**Hand-over after the visit to the drinks packer**

They want a dual-arm torso robot: a body that turns at the waist and carries two seven-axis arms, 15 axes in all. It stands in a fenced cell, takes cans and bottles from tables beside it and sets them on a counter. The cell builder expects to order 300 a year. It is a premium product, and reliable work counts for more than price.

**Work**
- Each arm carries 10 kg at its tool flange, tool included, at full stretch.
- The flange reaches at least 750 mm from the shoulder. The wrist folds to within 320 mm of it.
- A 90 degree turn of the body takes 1.2 s at most, with both arms loaded and outstretched, once every 3 s.
- Repeatability is ±0.2 mm.
- Supply a tool for 66 mm cans on the right hand and one for 56 mm bottles on the left. A full one weighs up to 0.6 kg.
- The arms must hold still when power is cut.

**Room**
- Floor space 600 x 600 mm, body height 1.5 m, mass 250 kg with tools.
- Indoors and dry, with carton dust. No grease may reach the goods.
- No cables or hoses outside the arms. Each tool needs two air lines and twelve signal wires.

**Must fit**
- Cell plate: eight M16 threads at ±140/±220 and ±220/±140 mm from its centre. Two 12 mm pins stand 190 mm to the right, 190 mm ahead and behind.
- Existing tools: 80 mm rim, four M6 screws and two 6 mm pins on a 63 mm circle.
- Existing cabinet, 200 V and 2.7 kVA, which holds all servo amplifiers. Its cables end in two 42-contact plugs, four 40-contact plugs and three round 12-contact plugs.
- Six PT3/8 air lines at 5 bar.

# The design

**What the arms have to hold**

The flange stands 875 mm from the shoulder's bend axis: 360 mm to the elbow, 360 mm to the wrist and 155 mm to the flange. That passes the 750 mm asked for. With 135 degrees of elbow travel the wrist folds to 720 x cos 67.5° = 276 mm.

The worst case for shoulder and elbow is an arm held level. I estimate 23 kg of arm beyond the shoulder's bend axis, centred 0.39 m out.

- Shoulder (A1, A2): 10 x 9.81 x 0.875 + 23 x 9.81 x 0.39 = about 174 N m.
- Elbow (A3, A4): 10 x 9.81 x 0.515 = 51 N m, plus about 30 N m of forearm and hand, makes 81 N m.
- Wrist (A5, A6): 10 x 9.81 x 0.155 = 15 N m, plus about 3 N m of hand, makes 18 N m.

**One hollow actuator, in four sizes**

Cables must stay inside, so every axis needs a hole through its middle. Each gets one short unit with a frameless motor, reducer, brake and absolute encoder round a hollow shaft.

A planetary reducer with 2 arcminutes of play would already let the flange move by 0.00058 x 875 = 0.51 mm, more than the 0.4 mm band that the repeatability allows. I take strain-wave gears with a crossed-roller bearing at the output.

One size for the whole arm would save parts. But a size 32 unit has 5.3 kg of gear, motor and brake, against 1.1 kg in size 20. Three of them at the wrist add 12.5 kg at about 0.7 m, or 86 N m. The shoulder would then need 260 N m and has 215. So the sizes step down:

| Axis | Size, ratio | Motor | Needed | Lasting / peak |
|---|---|---|---|---|
| A1, A2 | 32, 120 | 750 W | 174 N m | 215 / 459 N m |
| A3, A4 | 25, 120 | 400 W | 81 N m | 115 / 217 N m |
| A5, A6 | 20, 100 | 200 W | 18 N m | 34 / 57 N m |
| A7 | 20, 50 | 200 W | depends on the tool | 24 / 39 N m |

The flexspline stands still and the circular spline is the output, so the motor turns ratio + 1 times. The shoulder at 170 degrees a second needs 28.3 x 121 = 3,430 rpm. That is above the motors' rated 3,000 rpm, so full speed is for short moves.

The brakes hold through the gears: 5 N m x 121 = 605 N m at the shoulder, over three times the load.

**Turning the body in time**

With both arms out sideways and loaded, I estimate 52 kg m² about the waist. The motor's own rotating parts add about as much, since their inertia counts 161² times. Reaching 130 degrees a second in 0.4 s takes 104 x 2.27 / 0.4 = 590 N m, and the turn takes 90/130 + 0.4 = 1.1 s. The size 40 unit gives 841 N m at peak. Over a 3 s cycle the effective torque is 590 x √(0.8/3) = 305 N m, against 345 lasting.

With both arms stretched forward, payloads, arms and torso tilt the waist bearing with about 460 N m. It may carry 849 N m.

**Bend joints with one side open**

A fork would support each bend axis at both ends. The crossed-roller bearing already takes the tilt, so a second prong adds a bearing to align and stands where the harness has to leave. I put two barrels side by side instead. One holds the actuator and the other is screwed to its output. The harness enters under one domed cover, passes through the bore and leaves under the opposite cover.

**Castings for the links**

Six link shapes are needed, and both arms use the same ones, so each pattern makes 600 pieces a year. Milling them from solid would waste most of the block and could not easily form the curved harness rooms. They are cored sand castings in A356, milled on seats and pilots, then painted. Tubes and necks mostly have 5 mm walls. The elbow's neck has 8 mm walls and a deck that closes it to a box, because it carries A3's torque.

Each link centres on the output's pilot, and a diamond pin sets only its angle. The covers are cast too, each on a 1 mm NBR gasket squeezed to 0.8 mm.

**A pedestal that leaves room for the tables**

The waist axis lies only 157.5 mm behind the foot's front edge, and the column's front line is upright. The foot extends to the rear, and the shoulders stand 100 mm ahead of the waist axis. The tables can therefore stand close.

The pedestal is one iron sand casting with a 17 mm wall. A weldment would need rolled cones, a seat ring and a panel frame joined and then stress-relieved. Iron is stiffer than aluminium at the same wall, and its weight does no harm below the waist. The torso is carried by the waist bearing, so it is A356.

**Cables, hoses and what wears**

Seven axes with three phases, earth and two brake wires fill 7 x 6 = 42 contacts. One large plug therefore serves one arm. Each arm's encoder lines use one 40-contact plug, and the waist has the other two to itself.

The body's harness rises through the 38 mm waist bore to a junction plate behind the torso's rear panel. Each arm's harness plugs in there with seven plugs and two hose couplings, then runs through all seven bores. It takes up turning as twist. For example, A2's 110 degrees over 222 mm of free length is 495 degrees a metre. Looser bends would need larger housings: at A7 the harness bends as on a radius of about 12 mm, where 24 would be usual. As drawn it would wear early, so the hand link and its cover must grow to give it 24 mm.

**Hands for cans and bottles**

The tool flange repeats the customer's pattern. Two adapters carry a bought pneumatic parallel gripper with 14 mm stroke. Milled aluminium fingers with 3 mm NBR linings form cradles for 66 mm and 56 mm. At 65 N on each jaw and a friction of 0.5, the grip is 65 N against 6 N of weight. Makers rate that force close to the jaws, though, and the can's centre lies 117 mm beyond the gripper's guide, so it will be less there.

**Keeping grease in and dust out**

Lip seals close the shaft and the crossed-roller bearing, and O-rings seal the gear's brim and output face. The encoder has its own room in the rear cap, with a lip seal against brake dust and a foam gasket round its socket. A turned nose cap covers A7's gear and screws.

**Building and servicing it**

1. Build and run in each actuator on the bench.
2. Thread the body's harness through the waist unit and lower the unit into the pedestal.
3. Fit the waist flange and junction plate, then lower the torso over them. Its eight M8 screws are reached through the crown and the rear window.
4. Fit the A1 units from the sides, and build each arm outward over its harness.
5. Close panels and covers, then set each joint with a 3 mm key in its zero grooves.

Grease is changed through an inlet and an outlet at every axis. Changing an arm's harness means taking that arm apart, which is the price of hiding it. Whether the packer can bear that stop is still to be asked, once the harness's life is known.

**Check against the brief**

- 15 axes: met.
- 10 kg an arm at full stretch: met by calculation at every axis, with the load at the flange. Farther out the limits are 31.4 N m on A5 and A6 and 19.6 N m on A7. With the hand's own weight, A5 and A6 then have no lasting torque to spare: about 34.4 N m against 34. The hand must be weighed, and the 31.4 N m lowered to suit. A 10 kg load in the fingers, 270 mm beyond the flange, would put 42 N m on A6 and is not allowed.
- Reach and fold: met, 875 mm against 750 and 276 mm against 320.
- 90 degree turn: 1.1 s by calculation, against 1.2 s. Whether the arms also settle in the 0.1 s left is to be tested.
- Repeatability ±0.2 mm: to be tested. The link castings alone may sag about 1.3 mm under 100 N, an estimate. That is a steady offset, but it changes with the load.
- Cans and bottles: to be tested. The 65 N hold only near the jaws, and the fingers are long for this gripper. Its maker's limits at 117 mm must be checked first; if they are exceeded, it takes a larger gripper.
- Holding without power: met by calculation, 605 N m against 174 at the shoulder, 302 against 81 at the elbow, 121 against 34 at the wrist and 61 against 20 at A7.
- Floor space: met, 505 x 505 mm over the datum pads, of 600 x 600.
- Height: met, 1,333 mm of 1,500. Mass: met, 223.5 kg of 250 with grippers.
- Dust and grease: to be tested.
- Hidden cables, air and signals to each tool: met as far as the tool flange. Two short hoses run outside the adapter to the gripper. Unless the packer allows them, the adapter needs air channels, and the gripper ports in its base instead of its side.
- Plugs and air lines: met, two of 42 contacts, four of 40, three of 12, and six PT3/8 ports.
- Cell plate: bolts and pins stand as asked, but both pin holes are round and 380 mm apart, so one must become a slot.
- Tool pattern: rim, screws and circle match. The pins stand 30 degrees from the nearest screws, which the packer has to confirm.
- 2.7 kVA: to be tested. The waist at 590 N m and 2.27 rad/s takes 1.3 kW, and lifting both arms at full speed takes 1.0 kW. Losses come on top, so the controller must stagger such moves, which isn't programmed yet: the arms may not lift at full speed while the waist speeds up.
- Volume: the processes suit 300 a year. Cost: not costed.
- Reliable work: not shown. The life of gears and bearings in the packer's cycle has to be worked out, and that of the harnesses tested.

One more weak spot, and a need that is missed: the model has no hard stops for the arms and waist. The controller alone limits travel, and a fault there could overtwist a harness. The harness carries the motors' 200 V beside the earth wires, so a torn one could leave an arm's castings live. Before release, the waist and every arm axis need mechanical stops that catch them, even at full speed, before the harness tears. Two things have to be worked out for them. One is how far each harness twists beyond its travel before it tears. The other is how a stop takes the blow without harming the gear: the waist alone brings 104 x 2.27² / 2 = 268 J, about half of it from the motor's rotating parts. A1, A5 and A7 also turn 360 degrees in all, which a fixed lug and pin can't allow, so they need a stop that trails along and room for it.

design.py (build123d, millimetres) builds the pieces and their assembly, and ends with product, the parts list, where each made piece names the folder of its shop programs. Its other words: bodies: what moves as one, the first standing still; joins: how the copies of a body hold; joints: a tree, each at 0 in the pose drawn; stops: copies that meet at the end of a range; couples: gears, screws, belts and cables; order: each copy with the way it comes from, and how far; show: about six seconds of the product at work; stands: false if it is held, hung or bolted down; mounted: what a wall, door or bench holds; part_of: the larger machine; yearly: how many are made in a year; spec: the ratings, loads, sizes and flows of such a product; drives: what moves each axis; tools: tool points with their payload; harnesses: wires and cables with their ends, holds and runs, cut to length; tolerances: datums, sizes and fits that matter, by piece. Part 1 of 4:

FILE: design.py
"""Dual-arm torso robot: a waist and two arms of seven axes, 10 kg an arm, with a bottle gripper on its left wrist and a can gripper on its right."""

import math
from collections import defaultdict
from types import SimpleNamespace as Sizes

from build123d import *


# ---------------------------------------------------------------- axes
SHOULDER_HEIGHT, SHOULDER_AHEAD, SHOULDER_OUT = 1200, 100, 265
UPPER_ARM_LENGTH, FOREARM_LENGTH, HAND_LENGTH = 360, 360, 155
ARMS = {"left": 1, "right": -1}  # the way each arm points along x
POSE = {"left": (11, 14, 0, 77, 0, 88, 0), "right": (11, 12, 0, 80, 0, 84, 0)}  # A1 to A7, from the arm stretched sideways
TRAVEL, SPEED = (180, 110, 170, 135, 180, 110, 180), (170, 170, 170, 170, 200, 200, 400)
WAIST_TRAVEL, WAIST_SPEED = 170, 130
# All travel is limited by the controller.

# ---------------------------------------------------------------- standards
AIR_THREAD = 16.66  # G3/8, ISO 228; the ports and their plugs are PT3/8, drawn without the taper
PITCH = {2: 0.4, 2.5: 0.45, 3: 0.5, 4: 0.7, 5: 0.8, 6: 1, 8: 1.25, 12: 1, 16: 2, AIR_THREAD: 1.337}  # M12 is fine
CLEARANCE = {2: 2.4, 2.5: 2.9, 3: 3.4, 4: 4.5, 5: 5.5, 6: 6.6, 8: 9}  # ISO 273, medium
HEAD = {2: (3.8, 1.5), 2.5: (4.5, 2), 3: (5.5, 2.5), 4: (7, 3), 5: (8.5, 4), 6: (10, 5), 8: (13, 6), 16: (24, 14)}  # ISO 4762, class 12.9: head, key
COUNTERSINK = {4: 9}  # for ISO 10642
WASHER = {3: (3.2, 7, 0.5), 4: (4.3, 9, 0.8), 5: (5.3, 10, 1), 8: (8.4, 16, 1.6), 16: (17, 30, 3)}  # ISO 7089 and ISO 10673 N, 300 HV: bore, outside, thickness
SLIP, SPIGOT, LEAD_IN = 0.04, 0.1, 0.5  # play of a pilot or bonded seat and of a dowelled spigot, chamfer
POSITION = Sizes(output=0.04, torso=0.03, tool=0.02)  # the zones in which pilots and pin holes lie
EDGE_BREAK = 0.4  # of the milled edges of the two castings that are too large to tumble

# ---------------------------------------------------------------- hollow actuators in four sizes
# An actuator stands on its seat at z = -sunk, with its output toward +z and its plugs toward +x.
ACTUATOR_TABLE = dict(
    size=(20, 25, 32, 40),  # hat-type strain wave gear with crossed-roller bearing
    series=("SHD-2SH", "SHG-2SO", "SHG-2SO", "SHG-2SO"),  # flat, or long for high torque; the waist's bearing may carry a tilt of 849 N m
    ratio=(100, 120, 120, 160),
    body=(90, 110, 142, 170),  # across the reducer and the motor
    ring=(17, 22, 27, 33),  # height of the bearing's outer ring
    length=(19, 34, 42, 48.5),  # of the reducer
    output=(69, 85, 110, 135),
    output_circle=(61.4, 77, 100, 122),
    output_count=(12, 16, 16, 16),
    ring_circle=(84, 102, 132, 158),
    flexspline=(51, 64, 82, 102),
    brim=(70, 88, 114, 140),  # inner edge of the flexspline's land
    screw=(3, 4, 5, 6),
    ring_screw=(25, 30, 35, 45),
    flange=(106, 126, 163, 196),
    flange_circle=(99, 118, 153, 183),
    flange_screw=(20, 20, 20, 25),
    notch=(3.3, 0, 0, 0),  # depth of the notches for the heads of those screws
    roll_screw=(25, 20, 30, 20),  # through a collar or the waist flange
    sunk=(0, 6, 6, 0),
    seat=(14, 15, 16, 20),  # depth of the casting's ring that the flange is screwed to
    dowel=(8, 10, 12, 12),
    gear_face=(12, 0, 0, 8),
    wall=(3, 3, 4, 5),  # between gear and motor
    shaft=(25, 30, 40, 50),
    shaft_bore=(20, 24, 32, 42),
    cable_bore=(17, 21, 28, 38),
    bearing=(37, 42, 52, 65),
    bearing_name=("6805", "6806", "6808", "6810"),
    nose=(48, 56, 66, 77),  # across the hub's gear end, and the retainer that clamps the front bearing in it
    retainer_circle=(43.5, 50, 60, 71),
    retainer_screw=(2, 2.5, 2.5, 2.5),
    snap=((1.2, 1.75), (1.5, 2.3), (1.5, 2.3), None),  # snap ring WR behind the front bearing: thickness, width; the waist has a second circlip there, which grips at full speed
    spring=((0.4, 4, 65), (0.5, 4, 80), (0.5, 5, 100), (0.5, 6, 105)),  # wave washer: thickness, waves, newtons as fitted
    seal=(32, 37, 47, 58),
    dust_seal=(40, 45, 55, 68),  # in the brake's back, on the code disc's hub
    circlip=((1.2, 23.9), (1.5, 28.6), (1.75, 37.5), (2, 47)),  # DIN 471: thickness, groove
    clip_wide=((3, 4.4), (3.5, 5), (4.4, 6), (5.1, 6.9)),  # at the circlip's back and at its lugs
    brake_bore=(36, 42, 54, 66),  # passes the circlip while it is spread over the shaft
    stator=(77, 96, 124, 148),
    shrink=(0.1, 0.13, 0.17, 0.2),  # of the frame on the stator, which it grips, cools and earths up to 130 C
    stator_bore=(54, 62, 80, 100),
    stack=(9, 12, 14, 16),
    watts=(200, 400, 750, 900),
    field=(8, 9, 11, 13),  # length of the brake's magnet
    brake_torque=(1.2, 2.5, 5, 7),  # through the gear, three times the greatest load
    board_at=(14.5, 21, 34, 46),  # inner edge of the encoder board
    plug_side=(31, 28, 28, 28),  # the motor's and the brake's sockets stand outside the encoder's room
    cap_back=(3, 3, 4, 6),
    tie=(3, 3, 4, 4),  # screws through cap and brake
    plug=(5, 5, 6, 6),  # thread of the grease plugs
    saddle=(11, 11, 17, 0),  # height of the cable saddle
    tongue=(8, 8, 12, 0),  # from its middle to the tie
    rated=(34, 115, 215, 345),  # N m: the gear's lasting torque or the motor's through the gear at 75%, whichever is less
    peak=(57, 217, 459, 841),  # N m: the gear's repeated peak; three times the motor's rated torque gives more
    reducer_grams=((290, 170, 60), (620, 590, 100), (1370, 1360, 210), (2330, 2370, 400)),  # flexspline, circular spline, wave generator
    motor_grams=((190, 70), (440, 130), (860, 290), (1330, 530)),  # stator, rotor
    brake_grams=((330, 12, 13), (560, 20, 15), (1130, 45, 20), (1850, 70, 25)),  # magnet, disc, hub
)
O_RING_CORD, O_RING_LAND = 1, 3
TUBE_PLAY = 0.2  # of the guard tube's tip in the link that turns round it
LIP, BEARING_WIDE, SEAL_WIDE, AIR_GAP, KEY, KEY_LONG = 4, 7, 4, 0.4, 3, 10
CENTRING = 0.01  # play of the reducer in its pilot and of the wave generator on its shaft, H6/h5
WINDING, WINDING_GAP, STATOR_LEDGE = 2.5, 2, 2  # height of the end turns, their distance from earthed metal, the ledge that the stack stands on
STATOR_PIN, STATOR_SLOT = (3, 8), 2  # a dowel through the frame's wall takes the stator's torque, in a slot of this depth
RETAINER_SHEET, RETAINER_NIP, SNAP_GROOVE = 1.5, 0.2, 0.5  # the front bearing stands proud of the hub by the nip
CLIP_ROOM, CLIP_ROOM_DEEP = 62, 3  # for the lugs of the circlip behind the waist's front bearing
PRELOAD_ROOM, PRELOAD_FREE = 1, 2  # heights of the wave washer on the floating bearing
BRAKE_TEETH, BRAKE_TOOTH, BRAKE_GAP = 12, 5, 0.1  # straight splines; the gap on each side of the released disc
PLUG_BLOCK, TIE_ANGLES, TIE_SCREW = 9, (75, 150, 210, 285), 25
BOARD, BOARD_THICK, BOARD_CORNER, BOARD_HOLES, BOARD_POST = (23, 38), 1.6, 6, [(14.5, 14), (14.5, -14)], 5
BOARD_SOCKET, FLANGE_NOTCH = 16.5, 6
SOCKET_WINDOW, SOCKET_WALL, SOCKET_GASKET, SOCKET_GASKET_WIDE = (7.5, 14.5, 1.6), 2, 3, 2.5  # where the encoder's socket passes the rear cap
BUSH_LONG, BUSH_WALL, BUSH_MOUTH, BUSH_PROUD = 3.5, 3.5, 3, 0.2  # a cable bush stands proud of the guard tube's bore
BUSH_PLAY, BUSH_SEAT = 0.1, 16
SADDLE_SHEET, SADDLE_TOP = 1.5, 22
POST_SHEET, POST_HIGH, POST_WIDE, POST_AT, POST_HEEL, POST_HOLES = 3, 120, 38, 24, -45, [(-38, 12), (-38, -12)]
POST_TIE, POST_NECK, POST_NOTCH = 108, 14, 10


def actuator(column):
    """One column of the table, with the heights that follow from it."""
    a = Sizes(**{name: row[column] for name, row in ACTUATOR_TABLE.items()})
    a.out_face = a.gear_face + a.length
    a.flange_top = a.gear_face + LIP
    a.screw_face = a.flange_top - a.notch
    a.output_angles = [(k + 0.5) * 360 / a.output_count for k in range(a.output_count)]
    a.relief = a.out_face + 2  # clears the heads of the reducer's screws
    a.grease_radius = a.flexspline / 2 - 5
    a.wave_face = a.out_face - 6.2
    a.hub, a.hub_front, a.hub_back = a.bearing + 6, a.out_face - 12.5, a.gear_face - 15.5
    a.nose_face, a.snap_face = a.hub_front - RETAINER_NIP, a.hub_front - BEARING_WIDE
    a.rear_seat = a.bearing + 0.01  # H6, in which the outer ring floats; the front seat is K6, and has no play
    a.rear_floor = a.hub_back + BEARING_WIDE + PRELOAD_ROOM
    a.snap_groove = (a.snap[0] + 0.05, a.shaft - 2 * SNAP_GROOVE) if a.snap else (a.circlip[0] + 0.1, a.circlip[1])  # width, root
    a.seal_floor = a.snap_face - SEAL_WIDE - (2 if a.snap else CLIP_ROOM_DEEP + LEAD_IN)
    a.spigot = a.body - SPIGOT - a.shrink / 2  # the stator swells it by half the shrink fit
    a.stack_front = a.gear_face - a.wall - WINDING_GAP - WINDING
    a.motor_back = a.stack_front - a.stack - WINDING
    a.clip_face = a.motor_back - 9
    a.brake_back = a.motor_back - 8 - a.field
    a.frame_back = a.brake_back + 4
    a.cap_face, a.cap_floor = a.brake_back + 1, a.brake_back - 8.5
    a.board_back = a.brake_back - BOARD_POST - BOARD_THICK
    a.back = a.cap_floor - a.cap_back
    a.guard = a.shaft_bore - 1
    a.tip_bore = a.guard + TUBE_PLAY
    a.bush, a.bush_floor = a.cable_bore + 2 * BUSH_WALL, a.out_face + 8  # the cable bush's seat, and its floor in the next link
    a.guard_head = a.bush + 2
    a.wave_circle, a.shaft_flange = a.shaft + 8, a.shaft + 14
    a.tie_radius = (a.body + a.stator) / 4
    a.disc, a.disc_hub = 2 * a.board_at + 18, a.shaft + 5
    a.encoder_room = a.disc + 2
    a.mouth = round(math.sqrt((a.stator / 2 - 0.6) ** 2 - (a.plug_side + PLUG_BLOCK / 2) ** 2), 1)  # of the motor's and the brake's socket
    a.lining = round(math.hypot(a.mouth - PLUG_BLOCK, a.plug_side - PLUG_BLOCK / 2) - 2)
    a.saddle_at, a.saddle_span, a.saddle_wide = a.tie_radius * math.cos(math.radians(30)), a.tie_radius, (a.body - a.stator) / 2 - 0.5
    a.web = a.out_face + 11  # the back of a plate that is screwed to the output
    return a


SIZE_20, SIZE_25, SIZE_32, SIZE_40 = ACTUATORS = [actuator(column) for column in range(4)]

# ---------------------------------------------------------------- pedestal
FOOT, FOOT_THICK, FOOT_CORNER, FOOT_BACK, FOOT_OPENING = 500, 22, 120, 92.5, 280
FOOT_PAD, FOOT_PAD_WIDE = 5, 70  # milled datum pads, on the back edge and the right one
SOLE_BAND, SOLE_RELIEF = 55, 3
FOOT_BOLTS, FOOT_PINS = (140, 220), [(-190, 190), (-190, -190)]
WAIST_HEIGHT, WAIST_RADIUS, WAIST_GAP = 890, 120, 1.5
PEDESTAL_ROWS = [(10, 212), (290, 170), (500, 138), (620, 126), (740, 121), (WAIST_HEIGHT + 10, WAIST_RADIUS)]  # height, radius; the front line is upright
PEDESTAL_WALL, WAIST_SEAT, WAIST_WELL = 17, 830, 216
WAIST_FLANGE, WAIST_FLANGE_THICK, WAIST_DOWEL, WAIST_PLUGS = 212, 18, 98, (40, 220)
PANEL, PANEL_AT, PANEL_LEAN, PANEL_SHEET = (170, 320), (0, 202, 232), 18, 3
POWER_SOCKETS, POWER_SOCKET = [(-26, 63), (-26, -3)], (58, 42)
SIGNAL_SOCKETS, SIGNAL_SOCKET = [(-34, -54), (34, -54), (-34, -96), (34, -96)], (44, 22)
USER_SOCKETS, USER_SOCKET = [(-50, 114), (-21, 114), (8, 114)], 19
AIR_INLETS = [(x, y) for y in (64, 28, -8) for x in (30, 56)]
UNION_HEAD, UNION_STUD, UNION_END, UNION_NUT, AIR_PORT = 14, 10, 17, 6, 10
EARTH_SCREW = (190, -190)  # takes the lug of the cell's earth lead
PANEL_EARTH, EARTH_LUG, EARTH_LUG_SUNK = [(-34, 30), (-18, 30), (0, -130)], (58, -133), 8  # earth screws in the panel, and on a lug in its window
TOOTHED_WASHER, RING_TERMINAL = {4: (4.3, 8, 0.5), 8: (8.4, 15, 0.8)}, 0.8  # DIN 6798 A: bore, outside, thickness
BATTERY_POSTS, BATTERY_STANDOFF, BATTERY_BOARD, BATTERY_BOARD_AT = [(50, 132), (50, 106)], 25, (44, 66), (45, 107)

# ---------------------------------------------------------------- torso
CHEST_HALF, CHEST_RADIUS, CHEST_CROWN, CHEST_EDGE = 132, 118, 4, 6
# height, half width, front, back, y of the widest line, fullness in front and behind (2 is an ellipse)
NECK_ROWS = [(880, 120, -120, 120, 0, 2, 2), (940, 121, -121, 120, -2, 2, 2), (1010, 128, -131, 118, -22, 2, 2.3), (1060, 134, -147, 102, -48, 2, 2.8),
             (1100, 138, -167, 80, -66, 2, 3.2), (1150, 141, -189, 48, -82, 2, 3.6), (1200, 143, -196, 14, -94, 2, 3.8), (1240, 143, -190, -14, -100, 2, 3.8)]
CROWN_ROWS = [(1270, 130, -190, -10, -100, 3.4, 3.4), (1300, 123, -174, -26, -100, 3.2, 3.2), (1316, 113, -163, -37, -100, 2.9, 2.9),
              (1327, 97, -155, -45, -100, 2.6, 2.6), (1339, 70, -144, -56, -100, 2.4, 2.4)]
CROWN_HEIGHT, TOP_CAP, TOP_CAP_SHEET, TOP_CAP_GAP = 1333, (146, 80), 3, 0.5  # the cap lies flush in the crown's flat top
TOP_CAP_SCREWS, CROWN_OPENING = [(-63, 0), (63, 0), (0, 32.5), (0, -32.5)], (106, 50)
CHEST_SEAT, TORSO_WALL, TORSO_FLANK = 98, 7, 14
# A straight driver reaches the front row of the torso's screws through the crown, and the back row through the user panel's window
TORSO_ROWS, TORSO_COLUMNS, TORSO_FLOOR, TORSO_OPENING, TORSO_LEDGE = (-88, 73), (-37.5, -12.5, 12.5, 37.5), 25, 176, 12
TORSO_FACING, TORSO_FACING_DEEP, TORSO_FACING_IN = (80, 63), 2, 21  # of the seats of those screws: the cutter's travel and diameter
HALF_RING, HALF_RING_SHEET, HALF_RING_ANGLES = (172, 220), 2, (-70, 0, 70)
CHEST_PORTS, CHEST_PORT_SEAT, CHEST_PORT_FACE = [(-67, 13), (67, 13)], 118.5, 18  # two plugged ports, through which the torso can be purged with air
USER_PANEL, USER_PANEL_AT, USER_PANEL_LEAN = (136, 90), (0, 76, 1116), 32
USER_PANEL_CORNERS, USER_PANEL_SOCKET, AIR_OUTLETS = (22, 38), (0, 4), [(-30, 4), (30, 4)]
# The junction plate stands behind the user panel; the places are those of the left arm's half
JUNCTION, JUNCTION_AT, JUNCTION_SHEET, PILLAR, PILLAR_AT = (156, 68), (0, -24), 2, 180, (70, -20)
JUNCTION_PLUGS = {"power 1": (41, -16), "power 2": (41, -32), "power 3": (41, -48), "signal 1": (14, -16), "signal 2": (14, -32), "signal 3": (14, -48), "user 1": (41, 0)}
JUNCTION_WINDOWS, JUNCTION_AIR = dict(power=(19.9, 7.9), signal=(19, 6), user=(15, 6)), [(66, -2), (66, -38)]  # for Micro-Fit 2x6, DF11 16 and DF11 12
COUPLING_END, COUPLING_NUT = 14, 4

# ---------------------------------------------------------------- links
# Each link stands with its bend axis on z, its roll axis on x (outward is +x) and its cover toward +z.
# radius: the barrel; face: the cover's seat; seam: where the two barrels part; tail, half, flank, blend: the keyhole outline;
# crown, vault, brim: the cover's height over the axis, over the tail and at its edge.
SHOULDER = Sizes(name="Shoulder link", way=-1, radius=90, face=72, seam=-26, tail=110, half=57, flank=60, blend=50, crown=30, vault=22, brim=12)
UPPER_ARM = Sizes(name="Upper arm", way=1, radius=90, face=68, seam=27, tail=146, half=56, flank=84, blend=120, crown=33, vault=22, brim=11)
ELBOW = Sizes(name="Elbow link", way=-1, radius=68, face=57, seam=-16, tail=150, half=44, flank=54, blend=90, crown=25, vault=21, brim=10)
FOREARM = Sizes(name="Forearm", way=1, radius=68, face=58, seam=17, tail=138, half=48, flank=60, blend=120, crown=23, vault=17, brim=10)
WRIST = Sizes(name="Wrist link", way=-1, radius=58, face=51, seam=-12, tail=130, half=36, flank=40, blend=40, crown=21, vault=18, brim=10)
HAND = Sizes(name="Hand link", way=1, radius=58, face=53, seam=13, tail=84, half=44, flank=55, blend=60, crown=19, vault=16, brim=10)
LINKS = (SHOULDER, UPPER_ARM, ELBOW, FOREARM, WRIST, HAND)
# the actuators of the bend and the roll axis, and the x of the roll actuator's seat in a tube, or of its z = 0 in a collar
SHOULDER.bend, SHOULDER.roll, SHOULDER.end = SIZE_32, SIZE_32, CHEST_SEAT + SIZE_32.sunk - SHOULDER_OUT
UPPER_ARM.bend, UPPER_ARM.roll, UPPER_ARM.end = SIZE_32, SIZE_25, 171
ELBOW.bend, ELBOW.roll, ELBOW.end = SIZE_25, SIZE_25, UPPER_ARM.end + SIZE_25.sunk - UPPER_ARM_LENGTH
FOREARM.bend, FOREARM.roll, FOREARM.end = SIZE_25, SIZE_20, 196
WRIST.bend, WRIST.roll, WRIST.end = SIZE_20, SIZE_20, FOREARM.end - FOREARM_LENGTH
HAND.bend, HAND.roll, HAND.end = SIZE_20, SIZE_20, 111
# collars: (x, radius, rounding); the web is the face that the screws of the roll axis bear on; plug: the radius at the grease plugs
SHOULDER.collar, SHOULDER.web, SHOULDER.plug = [(-132, 84), (-97, 84, 10)], -97, 84
ELBOW.collar, ELBOW.web, ELBOW.plug = [(-188, 69), (-180, 70, 20), (-168, 70, 10), (-160, 64, 10), (-149, 61, 10), (-136, 52, 20), (-98, 40)], -136, 61
WRIST.collar, WRIST.web, WRIST.plug = [(-163, 59), (-156, 60, 20), (-143, 60, 10), (-135, 54, 10), (-115, 50, 30), (-84, 34)], -115, 56
SHOULDER.room, ELBOW.room, WRIST.room = 44, 29, 33  # depth of the room round the gear
# the screws on the roll axis's gear: how many stand under the cover and on the collar's free side
SHOULDER.bolts, ELBOW.bolts, WRIST.bolts = (6, 6), (5, 7), (4, 4)
SHOULDER.corner, ELBOW.corner, WRIST.corner, SCREW_POCKET = 5.3, 4.5, 4.5, 11  # of the pocket for the inner ones
SCREW_LANE = (40, 19, 4)  # the way in for the two outer screws that stand next to the shoulder's barrel
# necks: x, half widths under the cover flange, of the flank and of the keel, depth of the keel; then the thickness of that flange
ELBOW.neck = [(-140, 43, 42, 32, -30), (-120, 43, 41, 33, -24), (-100, 43, 38, 33, -17), (-80, 45, 37, 33, -14), (-62, 48, 41.5, 38, -14), (-44, 50, 47.5, 46, -14)]
WRIST.neck = [(-119, 35, 34.5, 34, -24), (-100, 35, 33, 32, -21), (-84, 35, 32, 30, -16), (-68, 36, 31, 28, -12), (-54, 38, 33.5, 31, -10), (-38, 42, 41.5, 41, -10)]
ELBOW.flange, WRIST.flange = 20, 17
# tubes: x, half width, depth away from the cover, z of the widest line, hollowing of the flanks
UPPER_ARM.tube = [(56, 66, 40, 52, 0), (76, 65, 35, 50, 0.1), (90, 64, 29, 48, 0.2), (97, 63, 2, 44, 0.3), (104, 62, -38, 37, 0.3), (114, 62, -58, 22, 0.1), (128, 66, -66, 4, 0), (144, 67, -67, 0, 0), (176, 67, -67, 0, 0)]
FOREARM.tube = [(36, 54, 26, 40, 0), (54, 53, 23, 39, 0), (68, 52, 19, 38, 0.3), (84, 51, -20, 36, 0.45), (100, 50, -44, 30, 0.3), (120, 51, -54, 12, 0.05), (140, 54, -56, 2, 0), (160, 57, -57, 0, 0), (201, 57, -57, 0, 0)]
HAND.drum = [(60, 57, 8), (HAND.end + 5, 57)]
# the opening from under the cover into the tube: x, half width
UPPER_ARM.throat, FOREARM.throat, HAND.throat = [(93, 56), (120, 42), (138, 37)], [(71, 45), (89, 43), (130, 29)], [(65, 28), (76, 28)]
# the solid haunch on each side of the harness, which carries a link's bending from its plate into its tube: x, y, rounding; then its floor
UPPER_ARM.haunch = [(-40, 95), (-40, 62, 8), (24, 62, 60), (49, 41, 6), (66, 41, 3), (66, 18, 6), (102, 18, 10), (122, 42, 10), (139, 42, 3), (139, 10), (156, 10), (156, 95)]
FOREARM.haunch = [(8, 72), (8, 58, 3), (42, 46, 20), (62, 30, 10), (96, 26, 10), (118, 36, 10), (134, 36), (134, 72)]
UPPER_ARM.haunch_floor, FOREARM.haunch_floor, HAUNCH_GAP = 10, 18, 2.5
FIN, FIN_INSET = [(-10, 66), (20, 80, 20), (92, 80, 20), (116, 66)], 16.5  # the upper arm's haunches rise into the cover's dome: x, z, rounding
CHEEK = [(-84, 95), (-84, 48, 3), (-58, 51, 10), (-33, 77, 60), (14, 77, 4), (14, 95)]  # thickens the shoulder's barrel toward its collar: x, y, rounding
# A deck closes the elbow's neck to a box, which carries A3's torque. The inner screws and the harness pass through the tunnel under it
ELBOW.wall, WRIST.wall, DECK = 8, 5, 8
DECK_OUTLINE, TUNNEL = [(-140, 60), (-20, 60), (-118, 0, 24), (-20, -60), (-140, -60)], [(ELBOW.web, 33), (-108, 33, 20), (-88, 28, 20), (-50, 28)]
# A rung braces the wrist's rims, and the harness is tied to a horn that slopes down from it
RUNG, RUNG_AT, HORN_SLOPE, HORN_THICK, HORN_LONG, HORN_HEAD = 7, (-81, 0, 46), 40, 6, 10, (8, 3)
# the saddle behind each bend axis: its angle about the axis, and that of its tongue from outward; the forearm's stands at the end of a loop
UPPER_ARM.saddle, FOREARM.saddle, HAND.saddle = (0, 180), (135, 180), (0, 0)
# the turned band at the end of a tube: length, depth
BAND = (10, 1.5)
# pads on both sides for the grease plugs and the zero marks: x, z, length, height, rounding, half width over them
UPPER_ARM.plug, FOREARM.plug, HAND.plug = UPPER_ARM.radius, FOREARM.radius, 59.5
SHOULDER.pads = UPPER_ARM.pads = FOREARM.pads = []
ELBOW.pads = [(-173, 0, 24, 22, 5, 71), (-149.5, 0, 34, 20, 9.5, 57.5)]  # the folded forearm clears the second
WRIST.pads = [(-149, 0, 24, 22, 5, 61), (-133.5, 0, 34, 20, 9.5, WRIST.plug)]
HAND.pads = [(0, 33, 30, 39, 5, HAND.plug), (76, 0, 27, 24, 6, 58.5)]
# covers: name, the side screws' distances from the axis toward the tail, the length of the bevel at the tail
SHOULDER.cover, SHOULDER.screws, SHOULDER.bevel = "Shoulder", (-90, -50, 28), 0
UPPER_ARM.cover, UPPER_ARM.screws, UPPER_ARM.bevel = "Upper arm", (-66, -5, 62), 0
ELBOW.cover, ELBOW.screws, ELBOW.bevel = "Elbow", (-48, 24, 78), 38
FOREARM.cover, FOREARM.screws, FOREARM.bevel = "Forearm", (-68, -10, 52), 0
WRIST.cover, WRIST.screws, WRIST.bevel = "Wrist", (-35, 56), 34
HAND.cover, HAND.screws, HAND.bevel = "Hand", (-38, 28), 0
WALL, RIM, BOSS, COVER_WALL, GASKET, GASKET_GAP, DRAFT = 5, 7, 5.5, 3.5, 1, 0.8, 1.2
COVER_SCREW_INSET, COVER_NOTCH, COVER_LUG = 6.5, 9, 4

# The nose cap carries the hand link's drum on over A7's flange, gear and screws. Its rings: diameter, and height over A7's seat
NOSE_RINGS, NOSE_SEAM, NOSE_EDGE = [(111, 9), (109, 20.5), (94, 34.3)], 0.3, 1
NOSE_BORES, NOSE_LIP = (106.2, 90.6, 81), 2  # round A7's flange, its gear and the tool flange
NOSE_SCREW_CIRCLE, NOSE_SCREW_ANGLES, NOSE_SINK = 100, (30, 150, 210, 330), (5, 2.6)

# ---------------------------------------------------------------- tool flange and gripper; z runs from the flange's face
TOOL_FLANGE, TOOL_FLANGE_RIM, TOOL_CIRCLE, TOOL_BORE, TOOL_CLOCK = 80, 10.5, 63, 17, 45
TOOL_PLATE, ADAPTER, ADAPTER_LONG, ADAPTER_ROOM, ADAPTER_TOP = 22, 84, 60, 48, 10
GRIPPER, GRIPPER_GUIDE, GRIPPER_SCREWS, GRIPPER_PORTS = (34, 52, 55), (24, 64, 16), 36, (16, 40)
JAW, JAW_OPEN, JAW_STROKE, JAW_SCREWS = (12, 10, 30), 5, 7, (14, 24)
FINGER_THICK, FINGER_START, FINGER_BACK, FINGER_PAD = 20, 161, 37, 3
# d, at: the diameter and the middle of what a pair of fingers holds; wall, tip: the cradle's wall, and the angle at which it ends; pad: the angles of its lining;
# heel, waist: where the finger's back starts to fall, and the point that it falls to; blend: from there into the cradle
CAN = Sizes(name="Finger", d=66, at=270, wall=7, tip=62, pad=(66, 172), heel=190, waist=(208, 30), blend=15)
BOTTLE = Sizes(name="Bottle finger", d=56, at=256, wall=5, tip=54, pad=(58, 170), heel=204, waist=(224, 30), blend=10)
CRADLES = {"left": BOTTLE, "right": CAN}
GRIP = 1.5  # the stroke that each jaw has left when its pad meets the can or the bottle
TOOL_FACE = HAND_LENGTH - HAND.end  # above the seat of the A7 actuator

# ---------------------------------------------------------------- zero marks
# With the arms stretched sideways, a groove on each side of every joint stands in line with its mate, and a 3 mm key drops into both.
# One turn of a motor parts them by 3.5 mm or more, so they give back a lost turn count; the encoder gives the angle within that turn.
MARK_LONG, MARK_WIDE, MARK_DEEP = 9, 3, 1


def barrel_mark(link, long=MARK_LONG):
    """A groove on both sides of a link: the x, z of its two ends, and the half width over its floor."""
    return (0, link.seam), (0, link.seam + long), link.radius - MARK_DEEP


def collar_mark(link, long):
    start, radius = link.collar[0]
    return (start, 0), (start + long, 0), radius - MARK_DEEP


def tube_mark(link):
    return (link.end, 0), (link.end - BAND[0] + MARK_WIDE, 0), link.tube[-1][1] - BAND[1] - MARK_DEEP


SHOULDER.marks = [collar_mark(SHOULDER, MARK_LONG), barrel_mark(SHOULDER)]
UPPER_ARM.marks, FOREARM.marks = ([barrel_mark(link), tube_mark(link)] for link in (UPPER_ARM, FOREARM))
ELBOW.marks, WRIST.marks = ([collar_mark(link, 19), barrel_mark(link)] for link in (ELBOW, WRIST))
HAND.marks = [barrel_mark(HAND, 15), ((71.5, 0), (71.5 + MARK_LONG, 0), HAND.pads[1][-1] - MARK_DEEP)]
# grooves that are milled along the axis of a rim: the radius of their floor, their angles, and the heights of their ends
PEDESTAL_MARKS = Sizes(floor=WAIST_RADIUS - 2.5, angles=(90,), low=WAIST_HEIGHT - MARK_LONG, high=WAIST_HEIGHT)  # at the back
TORSO_MARKS = Sizes(floor=PEDESTAL_MARKS.floor, angles=PEDESTAL_MARKS.angles, low=WAIST_HEIGHT + WAIST_GAP, high=WAIST_HEIGHT + WAIST_GAP + MARK_LONG)
NOSE_MARKS = Sizes(floor=(NOSE_BORES[-1] - MARK_WIDE - 1) / 2, angles=(90, 270), low=NOSE_RINGS[-1][1] - MARK_DEEP, high=NOSE_RINGS[-1][1])
TOOL_MARKS = Sizes(floor=TOOL_FLANGE / 2 - 2, angles=[t - TOOL_CLOCK for t in NOSE_MARKS.angles], low=TOOL_FACE - TOOL_FLANGE_RIM, high=TOOL_FACE - 5.5)
CHEST_MARK = (HALF_RING[1] / 2 - 2, HALF_RING[1] / 2 + 14)  # under each shoulder, from radius to radius; the slit between the half rings carries it to the collar


# ================================================================ sketches, lofts and holes
ON_BASE = (Align.CENTER, Align.CENTER, Align.MIN)


def profile(points):
    """A closed outline through (x, y) corners; a third number rounds that corner, or chamfers it if negative."""
    with BuildSketch() as sketch:
        with BuildLine():
            Polyline(*[p[:2] for p in points], close=True)
        make_face()
        for x, y, size in (p for p in points if len(p) > 2):
            (fillet if size > 0 else chamfer)(sketch.vertices().sort_by_distance((x, y, 0))[0], abs(size))
    face = sketch.sketch.face()
    return face if face.normal_at().Z > 0 else -face


def turned(points):
    """A half section of (radius, z) corners, to revolve about z."""
    return Plane.XZ * profile(points)


def about_roll(points):
    """The half section of a collar or drum, to revolve about x."""
    return Plane.XZ * profile([(points[0][0], 0), *points, (points[-1][0], 0)])


def polar(radius, *angles):
    return [(radius * math.cos(math.radians(t)), radius * math.sin(math.radians(t))) for t in angles]


def bolt_circle(diameter, count, start=0):
    return polar(diameter / 2, *(start + 360 * k / count for k in range(count)))


def corners(x, y, about=(0, 0)):
    return [(about[0] + i * x, about[1] + j * y) for i, j in ((1, 1), (-1, 1), (-1, -1), (1, -1))]


def rounded(long, wide, radius, about):
    return profile([(*corner, radius) for corner in corners(long / 2, wide / 2, about)])


def holes(note, plane, points, d, depth, kind="drill", through=False, sink=None):
    """Like holes that go down from a plane. kind: drill, tap or ream; sink: a counterbore's diameter and depth."""
    drill = round(20 * {"drill": d, "ream": d - 0.2, "tap": d - PITCH.get(d, 0)}[kind]) / 20
    beyond = 0 if through else {"drill": 0, "ream": 1, "tap": 3 * PITCH.get(d, 0)}[kind]
    return Sizes(note=note, plane=plane, points=points, d=d, depth=depth, kind=kind, through=through, sink=sink, drill=drill, drill_depth=depth + beyond)


def drilled(*patterns):
    """The metal that these holes take away."""
    for h in patterns:
        steps = [(h.d / 2, h.depth)] + [(h.drill / 2, h.drill_depth)] * (h.drill_depth > h.depth)
        side, top = [], 0.5
        for radius, depth in ([(h.sink[0] / 2, h.sink[1])] if h.sink else []) + steps:
            side, top = side + [(radius, 0, top), (radius, 0, -depth)], -depth
        point = 0 if h.through else h.drill / 2 * math.tan(math.radians(20))
        tool = Solid.revolve(Face(Wire.make_polygon([(0, 0, 0.5), *side, (0, 0, top - point)])), 360, Axis.Z)
        yield from (tool.moved(h.plane.location * Pos(x, y)) for x, y in h.points)


def drill(patterns):
    """Drills the named holes into the part that is being built."""
    add(list(drilled(*patterns.values())), mode=Mode.SUBTRACT)


def up_at(z):
    return Plane.XY.offset(z)


def down_at(z):
    return Plane((0, 0, z), x_dir=(1, 0, 0), z_dir=(0, 0, -1))


def within(outer, inner):
    """A plane that is given in another plane's coordinates."""
    return Plane(outer.location * inner.location)


def eased(rows, count):
    """Rows at even steps of their first column, on curves that pass through the given rows and never overshoot them."""
    rates = [[(v - u) / (b[0] - a[0]) for u, v in zip(a, b)] for a, b in zip(rows, rows[1:])]
    slopes = [rates[0], *([2 * p * q / (p + q) if p * q > 0 else 0 for p, q in zip(a, b)] for a, b in zip(rates, rates[1:])), rates[-1]]
    for step in range(count):
        at = rows[0][0] + (rows[-1][0] - rows[0][0]) * step / (count - 1)
        k = max(i for i in range(len(rates)) if rows[i][0] <= at)
        span = rows[k + 1][0] - rows[k][0]
        t = (at - rows[k][0]) / span
        yield [a + t * t * (3 - 2 * t) * (b - a) + span * t * (1 - t) * ((1 - t) * p - t * q) for a, b, p, q in zip(rows[k], rows[k + 1], slopes[k], slopes[k + 1])]


def loop(points):
    """A smooth closed section through points."""
    return Wire([Edge.make_spline([Vector(p) for p in points], periodic=True, parameters=list(range(len(points) + 1)))])


def oval(half, low, high, mid, full_low=2, full_high=2, count=28):
    """Points (across, along) of a section that is widest at mid."""
    for k in range(count):
        sin, cos = math.sin(math.tau * k / count), math.cos(math.tau * k / count)
        reach, full = (high - mid, full_high) if cos > 0 else (mid - low, full_low)
        swell = (abs(sin) ** full + abs(cos) ** full) ** (-1 / full)
        yield half * swell * sin, mid + reach * swell * cos


# ================================================================ what every joint shares
def output_room(a, start, relief, stock=0):
    """Half section of the room that an actuator's gear end takes in the link that it turns, from z = start."""
    wide, narrow, hub, step, pilot = a.flange / 2 + 1.5, a.body / 2 + 2, a.output / 2 + 3, a.flange_top + a.screw + 1.5, a.out_face - 1.5
    wall = [(wide, start), (wide, step, 1.5), (narrow, step, 2)] if start < step - 3 else [(narrow, start)]
    middle = [(0, pilot - stock)] if stock else output_seat(a, a.bush_floor + BUSH_SEAT)
    return [(0, start), *wall, (narrow, relief, 1.5), (hub, relief, 1), (hub, pilot - stock), *middle]


def output_seat(a, back):
    """From the pilot on the circular spline inward: its face, the seat of the oil seal, the bore that carries the guard tube's tip, the seat of the cable bush."""
    floor = a.out_face + SEAL_WIDE + 1
    return [(a.output / 2, a.out_face - 1.5, -0.4), (a.output / 2, a.out_face), (a.seal / 2, a.out_face, -0.4), (a.seal / 2, floor), (a.tip_bore / 2, floor),
            (a.tip_bore / 2, a.bush_floor), (a.bush / 2, a.bush_floor), (a.bush / 2, back), (0, back)]


def output_holes(a, plane, web, angles=None, dowel=0):
    """Screw and dowel holes of a piece on an actuator's output; plane is the actuator's z = 0."""
    face = within(plane, down_at(a.out_face))
    return dict(output=holes("output screws", face, polar(a.output_circle / 2, *(angles or a.output_angles)), CLEARANCE[a.screw], web - a.out_face, through=True),
                output_dowel=holes("output dowel", face, polar(a.output_circle / 2, -dowel), a.screw, a.dowel / 2 + 0.5, "ream"))


def seat_holes(a, plane):
    """Screw and dowel holes of the seat that an actuator's flange lies on."""
    return dict(seat=holes("actuator screws", plane, bolt_circle(a.flange_circle, 12, 15), a.screw, a.flange_screw - a.screw_face - a.sunk + 2 * PITCH[a.screw], "tap"),
                seat_dowel=holes("actuator dowel", plane, polar(a.flange_circle / 2, 0), a.screw, a.dowel / 2, "ream"))


def grease_holes(a, plane, radius, plug, sink, rise=4.5):
    """An inlet and an outlet, from plugs on opposite sides to the gear's grease room."""
    level, found = a.relief + rise, {}
    for side in (1, -1):
        mouth = within(plane, Plane((0, side * radius, level), x_dir=(1, 0, 0), z_dir=(0, side, 0)))
        found[f"plug {side}"] = holes("grease plug", mouth, [(0, 0)], plug, sink[1] + plug + 4, "tap", sink=sink)
        found[f"passage {side}"] = holes("grease passage", mouth, [(0, 0)], plug - 1, radius - a.grease_radius + 2)
    found["grease"] = holes("grease holes", within(plane, down_at(a.out_face)), polar(a.grease_radius, 90, 270), min(3, plug - 1.5), level - a.out_face)
    return found


# ================================================================ links
def outline(link, inset=0):
    """The keyhole outline that a link shares with its cover."""
    end = link.tail - inset
    with BuildSketch() as sketch:
        Circle(link.radius - inset)
        add(profile([(0, inset - link.flank), (end, inset - link.half), (end, link.half - inset), (0, link.flank - inset)]))
        fillet([v for v in sketch.vertices() if abs(v.Y) > 1 and v.X < link.radius], link.blend + inset)
        fillet(sketch.vertices().group_by(Axis.X)[-1], max(12 - inset, 3))
    return sketch.sketch.face().rotate(Axis.Z, 90 - 90 * link.way)


def cover_screws(link):
    """Each cover screw's place, and the way that its notch opens."""
    line, found = outline(link, COVER_SCREW_INSET).outer_wire(), []
    for along in (*link.screws, link.tail - COVER_SCREW_INSET - 1.5):
        if along == -link.radius:
            found.append((link.way * (along + COVER_SCREW_INSET), 0, 90 + 90 * link.way))
            continue
        spot = line.closest_points(Edge.make_line((link.way * along, 0), (link.way * along, link.radius)))[0]
        way = outline(link).outer_wire().closest_points(spot)[0] - spot
        found += [(round(spot.X, 1), side * round(spot.Y, 1), side * round(math.degrees(math.atan2(way.Y, way.X)))) for side in (1, -1)]
    return found


def opening(link):
    """The window under a cover, with a boss round each screw."""
    with BuildSketch() as sketch:
        add(outline(link, RIM))
        if link.way < 0:
            with Locations((link.web - 20, 0)):
                Rectangle(40, 2 * link.radius, mode=Mode.SUBTRACT)
        for x, y, way in cover_screws(link):
            with Locations(Pos(x, y) * Rot(0, 0, way) * Pos(5, 0)):
                SlotCenterToCenter(10, 2 * BOSS, mode=Mode.SUBTRACT)
    return sketch.sketch.face()


def roll_seat(link):
    return Plane((link.end, 0, 0), x_dir=(0, 0, 1), z_dir=(1, 0, 0))


def bend_seat(link):
    return down_at(link.bend.sunk) if link.way < 0 else Plane.XY


def roll_screws(link):
    """The angles of a roll axis's screws under the cover and on the free side, and the angle by which its gear is turned."""
    pitch = 360 / link.roll.output_count
    inner, outer = ([side + (k - (count - 1) / 2) * pitch for k in range(count)] for side, count in zip((0, 180), link.bolts))
    return inner, outer, link.bolts[0] % 2 * pitch / 2


def saddle_seat(link):
    """The place of a tube link's saddle, and the screws on it."""
    a, (angle, tongue) = link.bend, link.saddle
    return Plane(Rot(0, 0, angle) * Pos(a.saddle_at, 0, a.web) * Rot(0, 0, tongue)), polar(a.saddle_span / 2, 90, 270)


def link_holes(link):
    found = dict(cover=holes("cover screws", up_at(link.face), [p[:2] for p in cover_screws(link)], 4, 8.5, "tap"))
    a, seat = (link.roll, roll_seat(link)) if link.way < 0 else (link.bend, bend_seat(link))
    found |= grease_holes(a, seat, link.plug, a.plug, (a.plug + 6, 6 if link is ELBOW else 3))
    if link.way < 0:
        inner, outer, clock = roll_screws(link)
        return found | seat_holes(link.bend, bend_seat(link)) | output_holes(a, seat, link.web - link.end, inner + outer, clock)
    found["saddle"] = holes("saddle screws", *saddle_seat(link), a.tie, a.web - a.relief + 0.5, "tap", through=True)
    return found | seat_holes(link.roll, roll_seat(link)) | output_holes(a, seat, a.web)


def add_pads(link):
    """Adds a link's pads to both sides of the part that is being built."""
    for x, z, long, high, corner, half in link.pads:
        extrude(Plane.XZ * rounded(long, high, corner, (x, z)), half, both=True, taper=2)


def cut_marks(link):
    """Cuts a link's zero marks into both sides of the part that is being built."""
    for start, end, floor in link.marks:
        with BuildSketch() as mark:
            SlotCenterPoint((Vector(start) + end) / 2, end, MARK_WIDE)
        for side in (1, -1):
            extrude(Plane.XZ.offset(side * floor) * mark.sketch, side * 5, mode=Mode.SUBTRACT)


def cut_rim_marks(marks):
    """Cuts zero marks into the rim of the part that is being built."""
    with BuildSketch() as grooves:
        with Locations(*[Rot(0, 0, angle) * Pos(marks.floor + 5, 0) for angle in marks.angles]):
            SlotOverall(10, MARK_WIDE)
    extrude(up_at(marks.low) * grooves.sketch, marks.high - marks.low, mode=Mode.SUBTRACT)


def both_sides(points):
    """The outline through these corners, and its mirror image."""
    return [profile([(x, side * y, *rest) for x, y, *rest in points]) for side in (1, -1)]


def symmetric(points):
    """The outline through these corners and back through their mirror images."""
    return profile(points + [(x, -y, *rest) for x, y, *rest in points[::-1]])


def window(link):
    """What the deck or the cheeks leave of the opening under a cover"""
    with BuildSketch() as sketch:
        add(opening(link))
        if link is ELBOW:
            add(profile(DECK_OUTLINE), mode=Mode.SUBTRACT)
        if link is SHOULDER:
            add(both_sides(CHEEK), mode=Mode.SUBTRACT)
    return sketch.sketch.face()


def neck_loft(link, wall=0):
    """The keel that leads from a link's collar into its barrel, and flares into the cover flange."""
    sections, under = [], link.face - link.flange
    for x, wide, flank, keel, depth in eased(link.neck, 9):
        rise = under - depth
        side = [(0.55 * (keel - wall), depth + wall + 0.12 * rise), (keel - wall, depth + 0.5 * rise), (flank - wall, depth + 0.8 * rise),
                (wide - 1.6 * wall - 2, under + 1), (wide - 1.6 * wall - 3, under + 9)]
        sections.append(loop([(x, 0, under + 12), *[(x, y, z) for y, z in side[::-1]], (x, 0, depth + wall), *[(x, -y, z) for y, z in side]]))
    return Solid.make_loft(sections)


def barrel_link_skin(link, stock=0):
    """A link that starts with a collar on a roll axis and ends in the barrel of a bend axis; stock lengthens its rims and bosses."""
    start, radius = link.collar[0]
    with BuildPart() as part:
        extrude(up_at(link.seam - stock) * outline(link), link.face - link.seam + 2 * stock)
        revolve(about_roll([(start - stock, radius)] * bool(stock) + link.collar), Axis.X)
        if link is not SHOULDER:
            under = link.face - link.flange
            arch = profile([(link.web - 1, -80), (link.radius + 1, -80), (link.radius + 1, under), (link.web - 1, under, under - 6)])  # room for the next link to fold
            extrude(Plane.XZ * arch, link.radius + 1, both=True, mode=Mode.SUBTRACT)
            with BuildSketch(roll_seat(link).offset(link.web - link.end - 2)):  # bosses for the outer screws
                with Locations(*polar(link.roll.output_circle / 2, *roll_screws(link)[1])):
                    Circle(WASHER[link.roll.screw][1] / 2)
            extrude(amount=2 + stock)
            with Locations((0, 0, link.seam - stock)):
                Cylinder(link.radius, under - link.seam + stock, rotation=(0, 0, 180), align=ON_BASE)
            add(neck_loft(link))
            add_pads(link)
    return part.part


HORN = Plane(Pos(RUNG_AT) * Rot(0, -90 - HORN_SLOPE, 0))


def barrel_link_room(link):
    """The cored inside of a barrel link"""
    a, low, ring = link.bend, link.seam + WALL + SCREW_LANE[2], link.bend.sunk + link.bend.seat
    with BuildPart() as part:
        if link is SHOULDER:
            revolve(about_roll([(link.web - 11, 28, 6), (link.web + 1, 41)]), Axis.X)  # the harness starts to rise inside the web
            split(bisect_by=up_at(low))
            extrude(up_at(low) * window(link), link.face - low + 1)
        else:
            floor = link.face - link.flange + WALL
            extrude(up_at(ring) * opening(link), floor - ring)
            Cylinder(link.radius - RIM + 1, 2 * link.face, mode=Mode.INTERSECT)
            extrude(up_at(floor) * window(link), link.face - floor + 1)
            if link is ELBOW:
                with BuildPart() as tunnel:
                    extrude(up_at(ring + 1) * symmetric(TUNNEL), link.face - DECK - ring - 1)
                    fillet([edge for edge in tunnel.edges().filter_by(Plane.XY) if abs(edge.center().Y) > 1], link.corner)
            add(neck_loft(link, link.wall).split(Plane.YZ.offset(link.web)).split(up_at(floor), Keep.BOTTOM))
            if link is WRIST:
                with Locations(HORN):
                    Cylinder(RUNG / 2, 2 * link.flank, rotation=(90, 0, 0), mode=Mode.SUBTRACT)
                    Cylinder(HORN_THICK / 2, HORN_LONG, align=ON_BASE, mode=Mode.SUBTRACT)
                with Locations(HORN.offset(HORN_LONG)):
                    Cylinder(HORN_HEAD[0] / 2, HORN_HEAD[1], align=ON_BASE, mode=Mode.SUBTRACT)
        with Locations((0, 0, ring - 60)):
            Cylinder(a.flange / 2 + WALL + 0.5, 60, align=ON_BASE, mode=Mode.SUBTRACT)
    return part.part


def screw_pocket(link):
    """Outline and floor of the milled pocket in which the inner screws of a roll axis bear on the web"""
    washer = WASHER[link.roll.screw][1] / 2
    (high, aside), = polar(link.roll.output_circle / 2, roll_screws(link)[0][-1])
    half = math.floor(aside + washer + link.corner)
    return rounded(SCREW_POCKET, 2 * half, link.corner, (link.web + SCREW_POCKET / 2, 0)), round(high - washer - 0.5, 1)


def screw_lanes():
    """Their outlines in the shoulder link's underside"""
    (_, aside), = polar(SHOULDER.roll.output_circle / 2, roll_screws(SHOULDER)[1][0])
    long, wide, _ = SCREW_LANE
    return [rounded(long, wide, SHOULDER.corner, (SHOULDER.web + long / 2, y)) for y in (aside, -aside)]


def make_barrel_link(link):
    """Shoulder link, elbow link, wrist link."""
    a, ring = link.bend, link.bend.sunk + link.bend.seat
    pocket, floor = screw_pocket(link)
    with BuildPart() as part:
        add(barrel_link_skin(link))
        with Locations((-link.tail, 0, link.face)):  # the cover's seat runs into the collar
            Box(link.tail, 200, 30, align=(Align.MIN, Align.CENTER, Align.MIN), mode=Mode.SUBTRACT)
        add(barrel_link_room(link), mode=Mode.SUBTRACT)
        revolve(turned([(0, link.seam - 1), (a.flange / 2 + 0.5, link.seam - 1), (a.flange / 2 + 0.5, a.sunk), (a.body / 2, a.sunk, -0.4), (a.body / 2, ring + 1), (0, ring + 1)]), mode=Mode.SUBTRACT)
        revolve(roll_seat(link).location * turned(output_room(link.roll, link.collar[0][0] - link.end - 1, link.room)), Axis.X, mode=Mode.SUBTRACT)
        extrude(up_at(floor) * pocket, link.face, mode=Mode.SUBTRACT)
        if link is SHOULDER:
            extrude([up_at(link.seam) * lane for lane in screw_lanes()], SCREW_LANE[2], mode=Mode.SUBTRACT)
        cut_marks(link)
        drill(link_holes(link))
    return part.part


def tube_loft(link, wall=0):
    """The tube of a roll axis, which grows out of the link's plate as a blunt cone."""
    sections, top, rows = [], link.tube[-1][1], list(eased(link.tube, 22))
    for (x, half, depth, mid, hollow), ahead in zip(rows, rows[1:] + rows[-1:]):
        mid = ahead[3] if wall else mid
        points = oval(half - wall, depth + wall, top - wall, mid, count=16)
        sections.append(loop([(x + wall, y * (1 - hollow * math.sin(math.pi / 2 * max((z - mid) / (depth + wall - mid), 0)) ** 1.5), z) for y, z in points]))
    return Solid.make_loft(sections)


def tube_link_skin(link, stock=0):
    """A link that starts with a plate on a bend axis and ends in the tube of a roll axis; stock thickens the plate."""
    with BuildPart() as part:
        extrude(up_at(link.seam + 3) * outline(link), link.face - link.seam - 3 + stock)
        trims = []
        for y in (-link.radius - 1, 0, link.radius + 1):  # the plate thins toward its tail; its underside and its end have draft
            draft = 0.1 + abs(y) * math.tan(math.radians(DRAFT))
            end, thin = link.tail - draft, link.seam + 3 if link is HAND else link.face - 19
            trims.append(Plane.XZ.offset(y) * profile([(0, 0), (end + 5, 0), (end + 5, 2 * link.face), (end, 2 * link.face), (end, thin + draft), (0, link.seam + 3 + draft)]))
        loft(trims, ruled=True, mode=Mode.SUBTRACT)
        if link is HAND:
            revolve(about_roll(link.drum), Axis.X)
            fillet(part.edges(Select.NEW).filter_by_position(Axis.Z, link.seam + 6, link.face - 8), 6)
        with Locations((0, 0, link.seam - stock)):
            Cylinder(link.radius, link.face - link.seam + 2 * stock, align=ON_BASE)
        if link is not HAND:
            add(tube_loft(link))
        add_pads(link)
    return part.part

def tube_link_room(link):
    """The cored inside of a tube link"""
    a, ring = link.bend, link.end - link.roll.seat
    with BuildPart() as part:
        if link is HAND:
            revolve(about_roll([(link.drum[0][0] + 4, link.roll.body / 2 + 3, 4), (ring, link.roll.body / 2 + 3)]), Axis.X)
            extrude(Plane.XZ * profile([(40, a.web + 1), (52, 38.5, 14), (66, 13), (66, a.web + 1)]), 18, both=True)  # the harness slopes down to the A7 bore, over a round crest
        else:
            add(tube_loft(link, WALL))
            split(bisect_by=Plane.YZ.offset(ring), keep=Keep.BOTTOM)
            Cylinder(link.radius + 2, 2 * link.face, rotation=(0, 0, 180), mode=Mode.SUBTRACT)
        with Locations(*[(x, y, link.face - 14) for x, y, _ in cover_screws(link)[-2:]]):
            Cylinder(BOSS - 0.5, 14, align=ON_BASE, mode=Mode.SUBTRACT)
        extrude(up_at(a.web) * opening(link), link.face - a.web + 1)
        extrude(up_at(a.web - 5) * symmetric(link.throat), 6)
        if link is not HAND:
            back, radius = link.end + link.roll.sunk + link.roll.back - link.roll.tie - HAUNCH_GAP, link.roll.body / 2 + HAUNCH_GAP
            with BuildPart(mode=Mode.SUBTRACT):  # the haunches, clear of the roll axis's actuator and its screw heads
                extrude([up_at(link.haunch_floor) * side for side in both_sides(link.haunch)], link.face - 2 - link.haunch_floor)
                revolve(about_roll([(back, radius, 4), (ring, radius)]), Axis.X, mode=Mode.SUBTRACT)
    return part.part


def fins():
    """They deepen the upper arm's section where its plate is shallowest."""
    floor = up_at(FIN[0][1])
    with BuildPart() as part:
        extrude([floor * side for side in both_sides(UPPER_ARM.haunch)], 20)
        extrude(floor * outline(UPPER_ARM, FIN_INSET), 20, mode=Mode.INTERSECT)
        extrude(Plane.XZ.offset(-UPPER_ARM.radius) * profile(FIN), 2 * UPPER_ARM.radius, mode=Mode.INTERSECT)
    return part.part


def make_tube_link(link):
    """Upper arm, forearm, hand link."""
    a, b, outside = link.bend, link.roll, (link.drum if link is HAND else link.tube)[-1][1]
    with BuildPart() as part:
        add(tube_link_skin(link))
        split(bisect_by=roll_seat(link), keep=Keep.BOTTOM)
        with Locations((0, 0, link.face)):  # the cover's seat runs into the tube
            Box(link.tail, 200, 30, align=(Align.MIN, Align.CENTER, Align.MIN), mode=Mode.SUBTRACT)
        add(tube_link_room(link), mode=Mode.SUBTRACT)
        if link is UPPER_ARM:
            add(fins())
        revolve(turned(output_room(a, link.seam - 1, a.relief)), mode=Mode.SUBTRACT)
        revolve(roll_seat(link).location * turned([(0, 1), (b.body / 2 + 1.4, 1), (b.body / 2, -0.4), (b.body / 2, -b.seat - 1), (0, -b.seat - 1)]), Axis.X, mode=Mode.SUBTRACT)
        revolve(roll_seat(link).location * turned(corners(BAND[1], BAND[0], (outside, 0))), Axis.X, mode=Mode.SUBTRACT)
        cut_marks(link)
        drill(link_holes(link))
    return part.part


NOSE_SCREWS = polar(NOSE_SCREW_CIRCLE / 2, *NOSE_SCREW_ANGLES)


def nose_cap_section():
    """It centres on the rim of A7's flange, and is screwed to its top."""
    (skirt, ring), (drum, shoulder), (nose, tip) = ((d / 2, z) for d, z in NOSE_RINGS)
    flange, gear, mouth = (d / 2 for d in NOSE_BORES)
    seat = HAND.roll.flange_top
    return [(flange, NOSE_SEAM, -LEAD_IN), (skirt, NOSE_SEAM, -LEAD_IN), (skirt, ring, -LEAD_IN), (drum, ring), (drum, shoulder, -NOSE_EDGE), (nose, shoulder),
            (nose, tip, -LEAD_IN), (mouth, tip, -0.3), (mouth, tip - NOSE_LIP), (gear, tip - NOSE_LIP), (gear, seat, -0.3), (flange, seat)]


def nose_cap_holes():
    shoulder = NOSE_RINGS[1][1]
    return dict(screws=holes("screw holes", up_at(shoulder), NOSE_SCREWS, CLEARANCE[2.5], shoulder - HAND.roll.flange_top, through=True, sink=NOSE_SINK))


def make_nose_cap():
    with BuildPart() as part:
        revolve(turned(nose_cap_section()))
        cut_rim_marks(NOSE_MARKS)
        drill(nose_cap_holes())
    return part.part


def cover_shape(link, wall=0, stock=0):
    """A cover's body: a dome over the axis that runs out into a vault. With wall, the room under it."""
    reach, drop, draft = link.radius + 4, link.crown - link.brim, 3
    rows = [(f * link.radius, link.crown - drop * f * f, drop / link.radius ** 2) for f in (-1.1, -0.75, -0.4, 0, 0.35)]
    sag = (link.vault - link.brim) / link.half ** 2
    rows += [(link.radius, link.vault + 1, 0.7 * sag), (link.tail + 4, link.vault - 1, 0.9 * sag)]
    arches = []
    for along, high, curve in eased(rows, 12):
        x, top = link.way * along, high - wall
        a, b = (x, -reach, top - curve * reach ** 2), (x, reach, top - curve * reach ** 2)
        arches.append(Wire([Edge.make_bezier(a, (x, 0, top + curve * reach ** 2), b), *Wire.make_polygon([b, (x, reach, -40), (x, -reach, -40), a], close=False).edges()]))
    with BuildPart() as part:
        extrude(up_at(-stock) * outline(link, 1 + wall - stock * math.tan(math.radians(draft))), link.crown + stock + 1, taper=draft)
        add(Solid.make_loft(arches), mode=Mode.INTERSECT)
        fillet(part.faces().sort_by(SortBy.AREA)[-2:].sort_by(Axis.Z)[-1].edges(), 7 - wall)
        if link.bevel:
            split(bisect_by=Plane((-link.tail, 0, link.brim - 1 - wall), z_dir=(link.brim - link.vault, 0, link.bevel)), keep=Keep.BOTTOM)
    return part.part


def cover_room(link, stock=0):
    """The hollow of a cover, with a boss behind each screw."""
    with BuildPart() as part:
        add(cover_shape(link, COVER_WALL, stock + 1))
        with Locations(*[(x, y, -5) for x, y, _ in cover_screws(link)]):
            Cone(COVER_NOTCH / 2 + 3, COVER_NOTCH / 2 + 5, 40, align=ON_BASE, mode=Mode.SUBTRACT)
    return part.part


def cover_holes(link):
    return dict(screws=holes("screw holes", down_at(0), [(x, -y) for x, y, _ in cover_screws(link)], CLEARANCE[4], COVER_LUG + 0.5, through=True))


def make_cover(link):
    with BuildPart() as part:
        add(cover_shape(link))
        add(cover_room(link), mode=Mode.SUBTRACT)
        with BuildSketch(up_at(COVER_LUG)):
            with Locations(*[Pos(x, y) * Rot(0, 0, way) * Pos(5, 0) for x, y, way in cover_screws(link)]):
                SlotCenterToCenter(10, COVER_NOTCH)
        extrude(amount=link.crown, mode=Mode.SUBTRACT)
        drill(cover_holes(link))
    return part.part


def gasket_outline(link):
    with BuildSketch() as sketch:
        add(outline(link, 1))
        add(opening(link), mode=Mode.SUBTRACT)
        with Locations(*[p[:2] for p in cover_screws(link)]):
            Circle(CLEARANCE[4] / 2, mode=Mode.SUBTRACT)
    return sketch.sketch.face()


def make_gasket(link):
    """Squeezed by 20%"""
    with BuildPart() as part:
        extrude(gasket_outline(link), GASKET)
    return part.part


# ================================================================ pedestal and torso
def leaning(origin, lean):
    """The plane of a panel on the robot's back."""
    return Plane(origin, x_dir=(-1, 0, 0), z_dir=(0, math.cos(math.radians(lean)), math.sin(math.radians(lean))))


WAIST = Plane((0, 0, WAIST_SEAT), x_dir=(0, -1, 0), z_dir=(0, 0, 1))
CHEST = Axis((0, -SHOULDER_AHEAD, SHOULDER_HEIGHT), (1, 0, 0))
CHEST_SEATS = {arm: Plane(CHEST.position + (way * CHEST_SEAT, 0, 0), x_dir=(0, -1, 0), z_dir=(way, 0, 0)) for arm, way in ARMS.items()}
CHEST_SIDES = {arm: Plane(CHEST.position + (way * (CHEST_HALF - HALF_RING_SHEET - 1), 0, 0), x_dir=(0, 1, 0), z_dir=(way, 0, 0)) for arm, way in ARMS.items()}
CHEST_MARK_FLOORS = {arm: Plane(CHEST.position + (way * (CHEST_HALF - 2 * MARK_DEEP), 0, 0), x_dir=(0, 0, -1), z_dir=(way, 0, 0)) for arm, way in ARMS.items()}
CHEST_FRONT = Plane(CHEST.position - (0, CHEST_PORT_SEAT, 0), x_dir=(1, 0, 0), z_dir=(0, -1, 0))
CROWN = Plane((0, -SHOULDER_AHEAD, CROWN_HEIGHT), x_dir=(1, 0, 0), z_dir=(0, 0, 1))
TOP_CAP_SEAT = CROWN.offset(-TOP_CAP_SHEET)
PANEL_SEAT, USER_PANEL_SEAT = leaning(PANEL_AT, PANEL_LEAN), leaning(USER_PANEL_AT, USER_PANEL_LEAN)
PANEL_SCREWS = corners(74, 153) + [(0, 153), (0, -153)] + [(x, y) for x in (-78, 78) for y in (-76, 0, 76)]
USER_PANEL_SCREWS = [(side * x, y) for side in (1, -1) for x, y in ((56, 33), (51, -28))]
PANEL_LAP, PANEL_GAP = 15, 4
HALF_RING_SCREWS = polar(HALF_RING[1] / 2 - 7, *HALF_RING_ANGLES)
TORSO_FOOT, TORSO_SEAT = WAIST_HEIGHT + WAIST_GAP, WAIST_SEAT + SIZE_40.out_face + WAIST_FLANGE_THICK
TORSO_SCREWS, TORSO_SCREW_SEAT = [(x, y) for y in TORSO_ROWS for x in TORSO_COLUMNS], TORSO_SEAT + TORSO_FLOOR - TORSO_FACING_DEEP
TORSO_FACINGS = [(0, y - math.copysign(TORSO_FACING_IN, y)) for y in TORSO_ROWS]
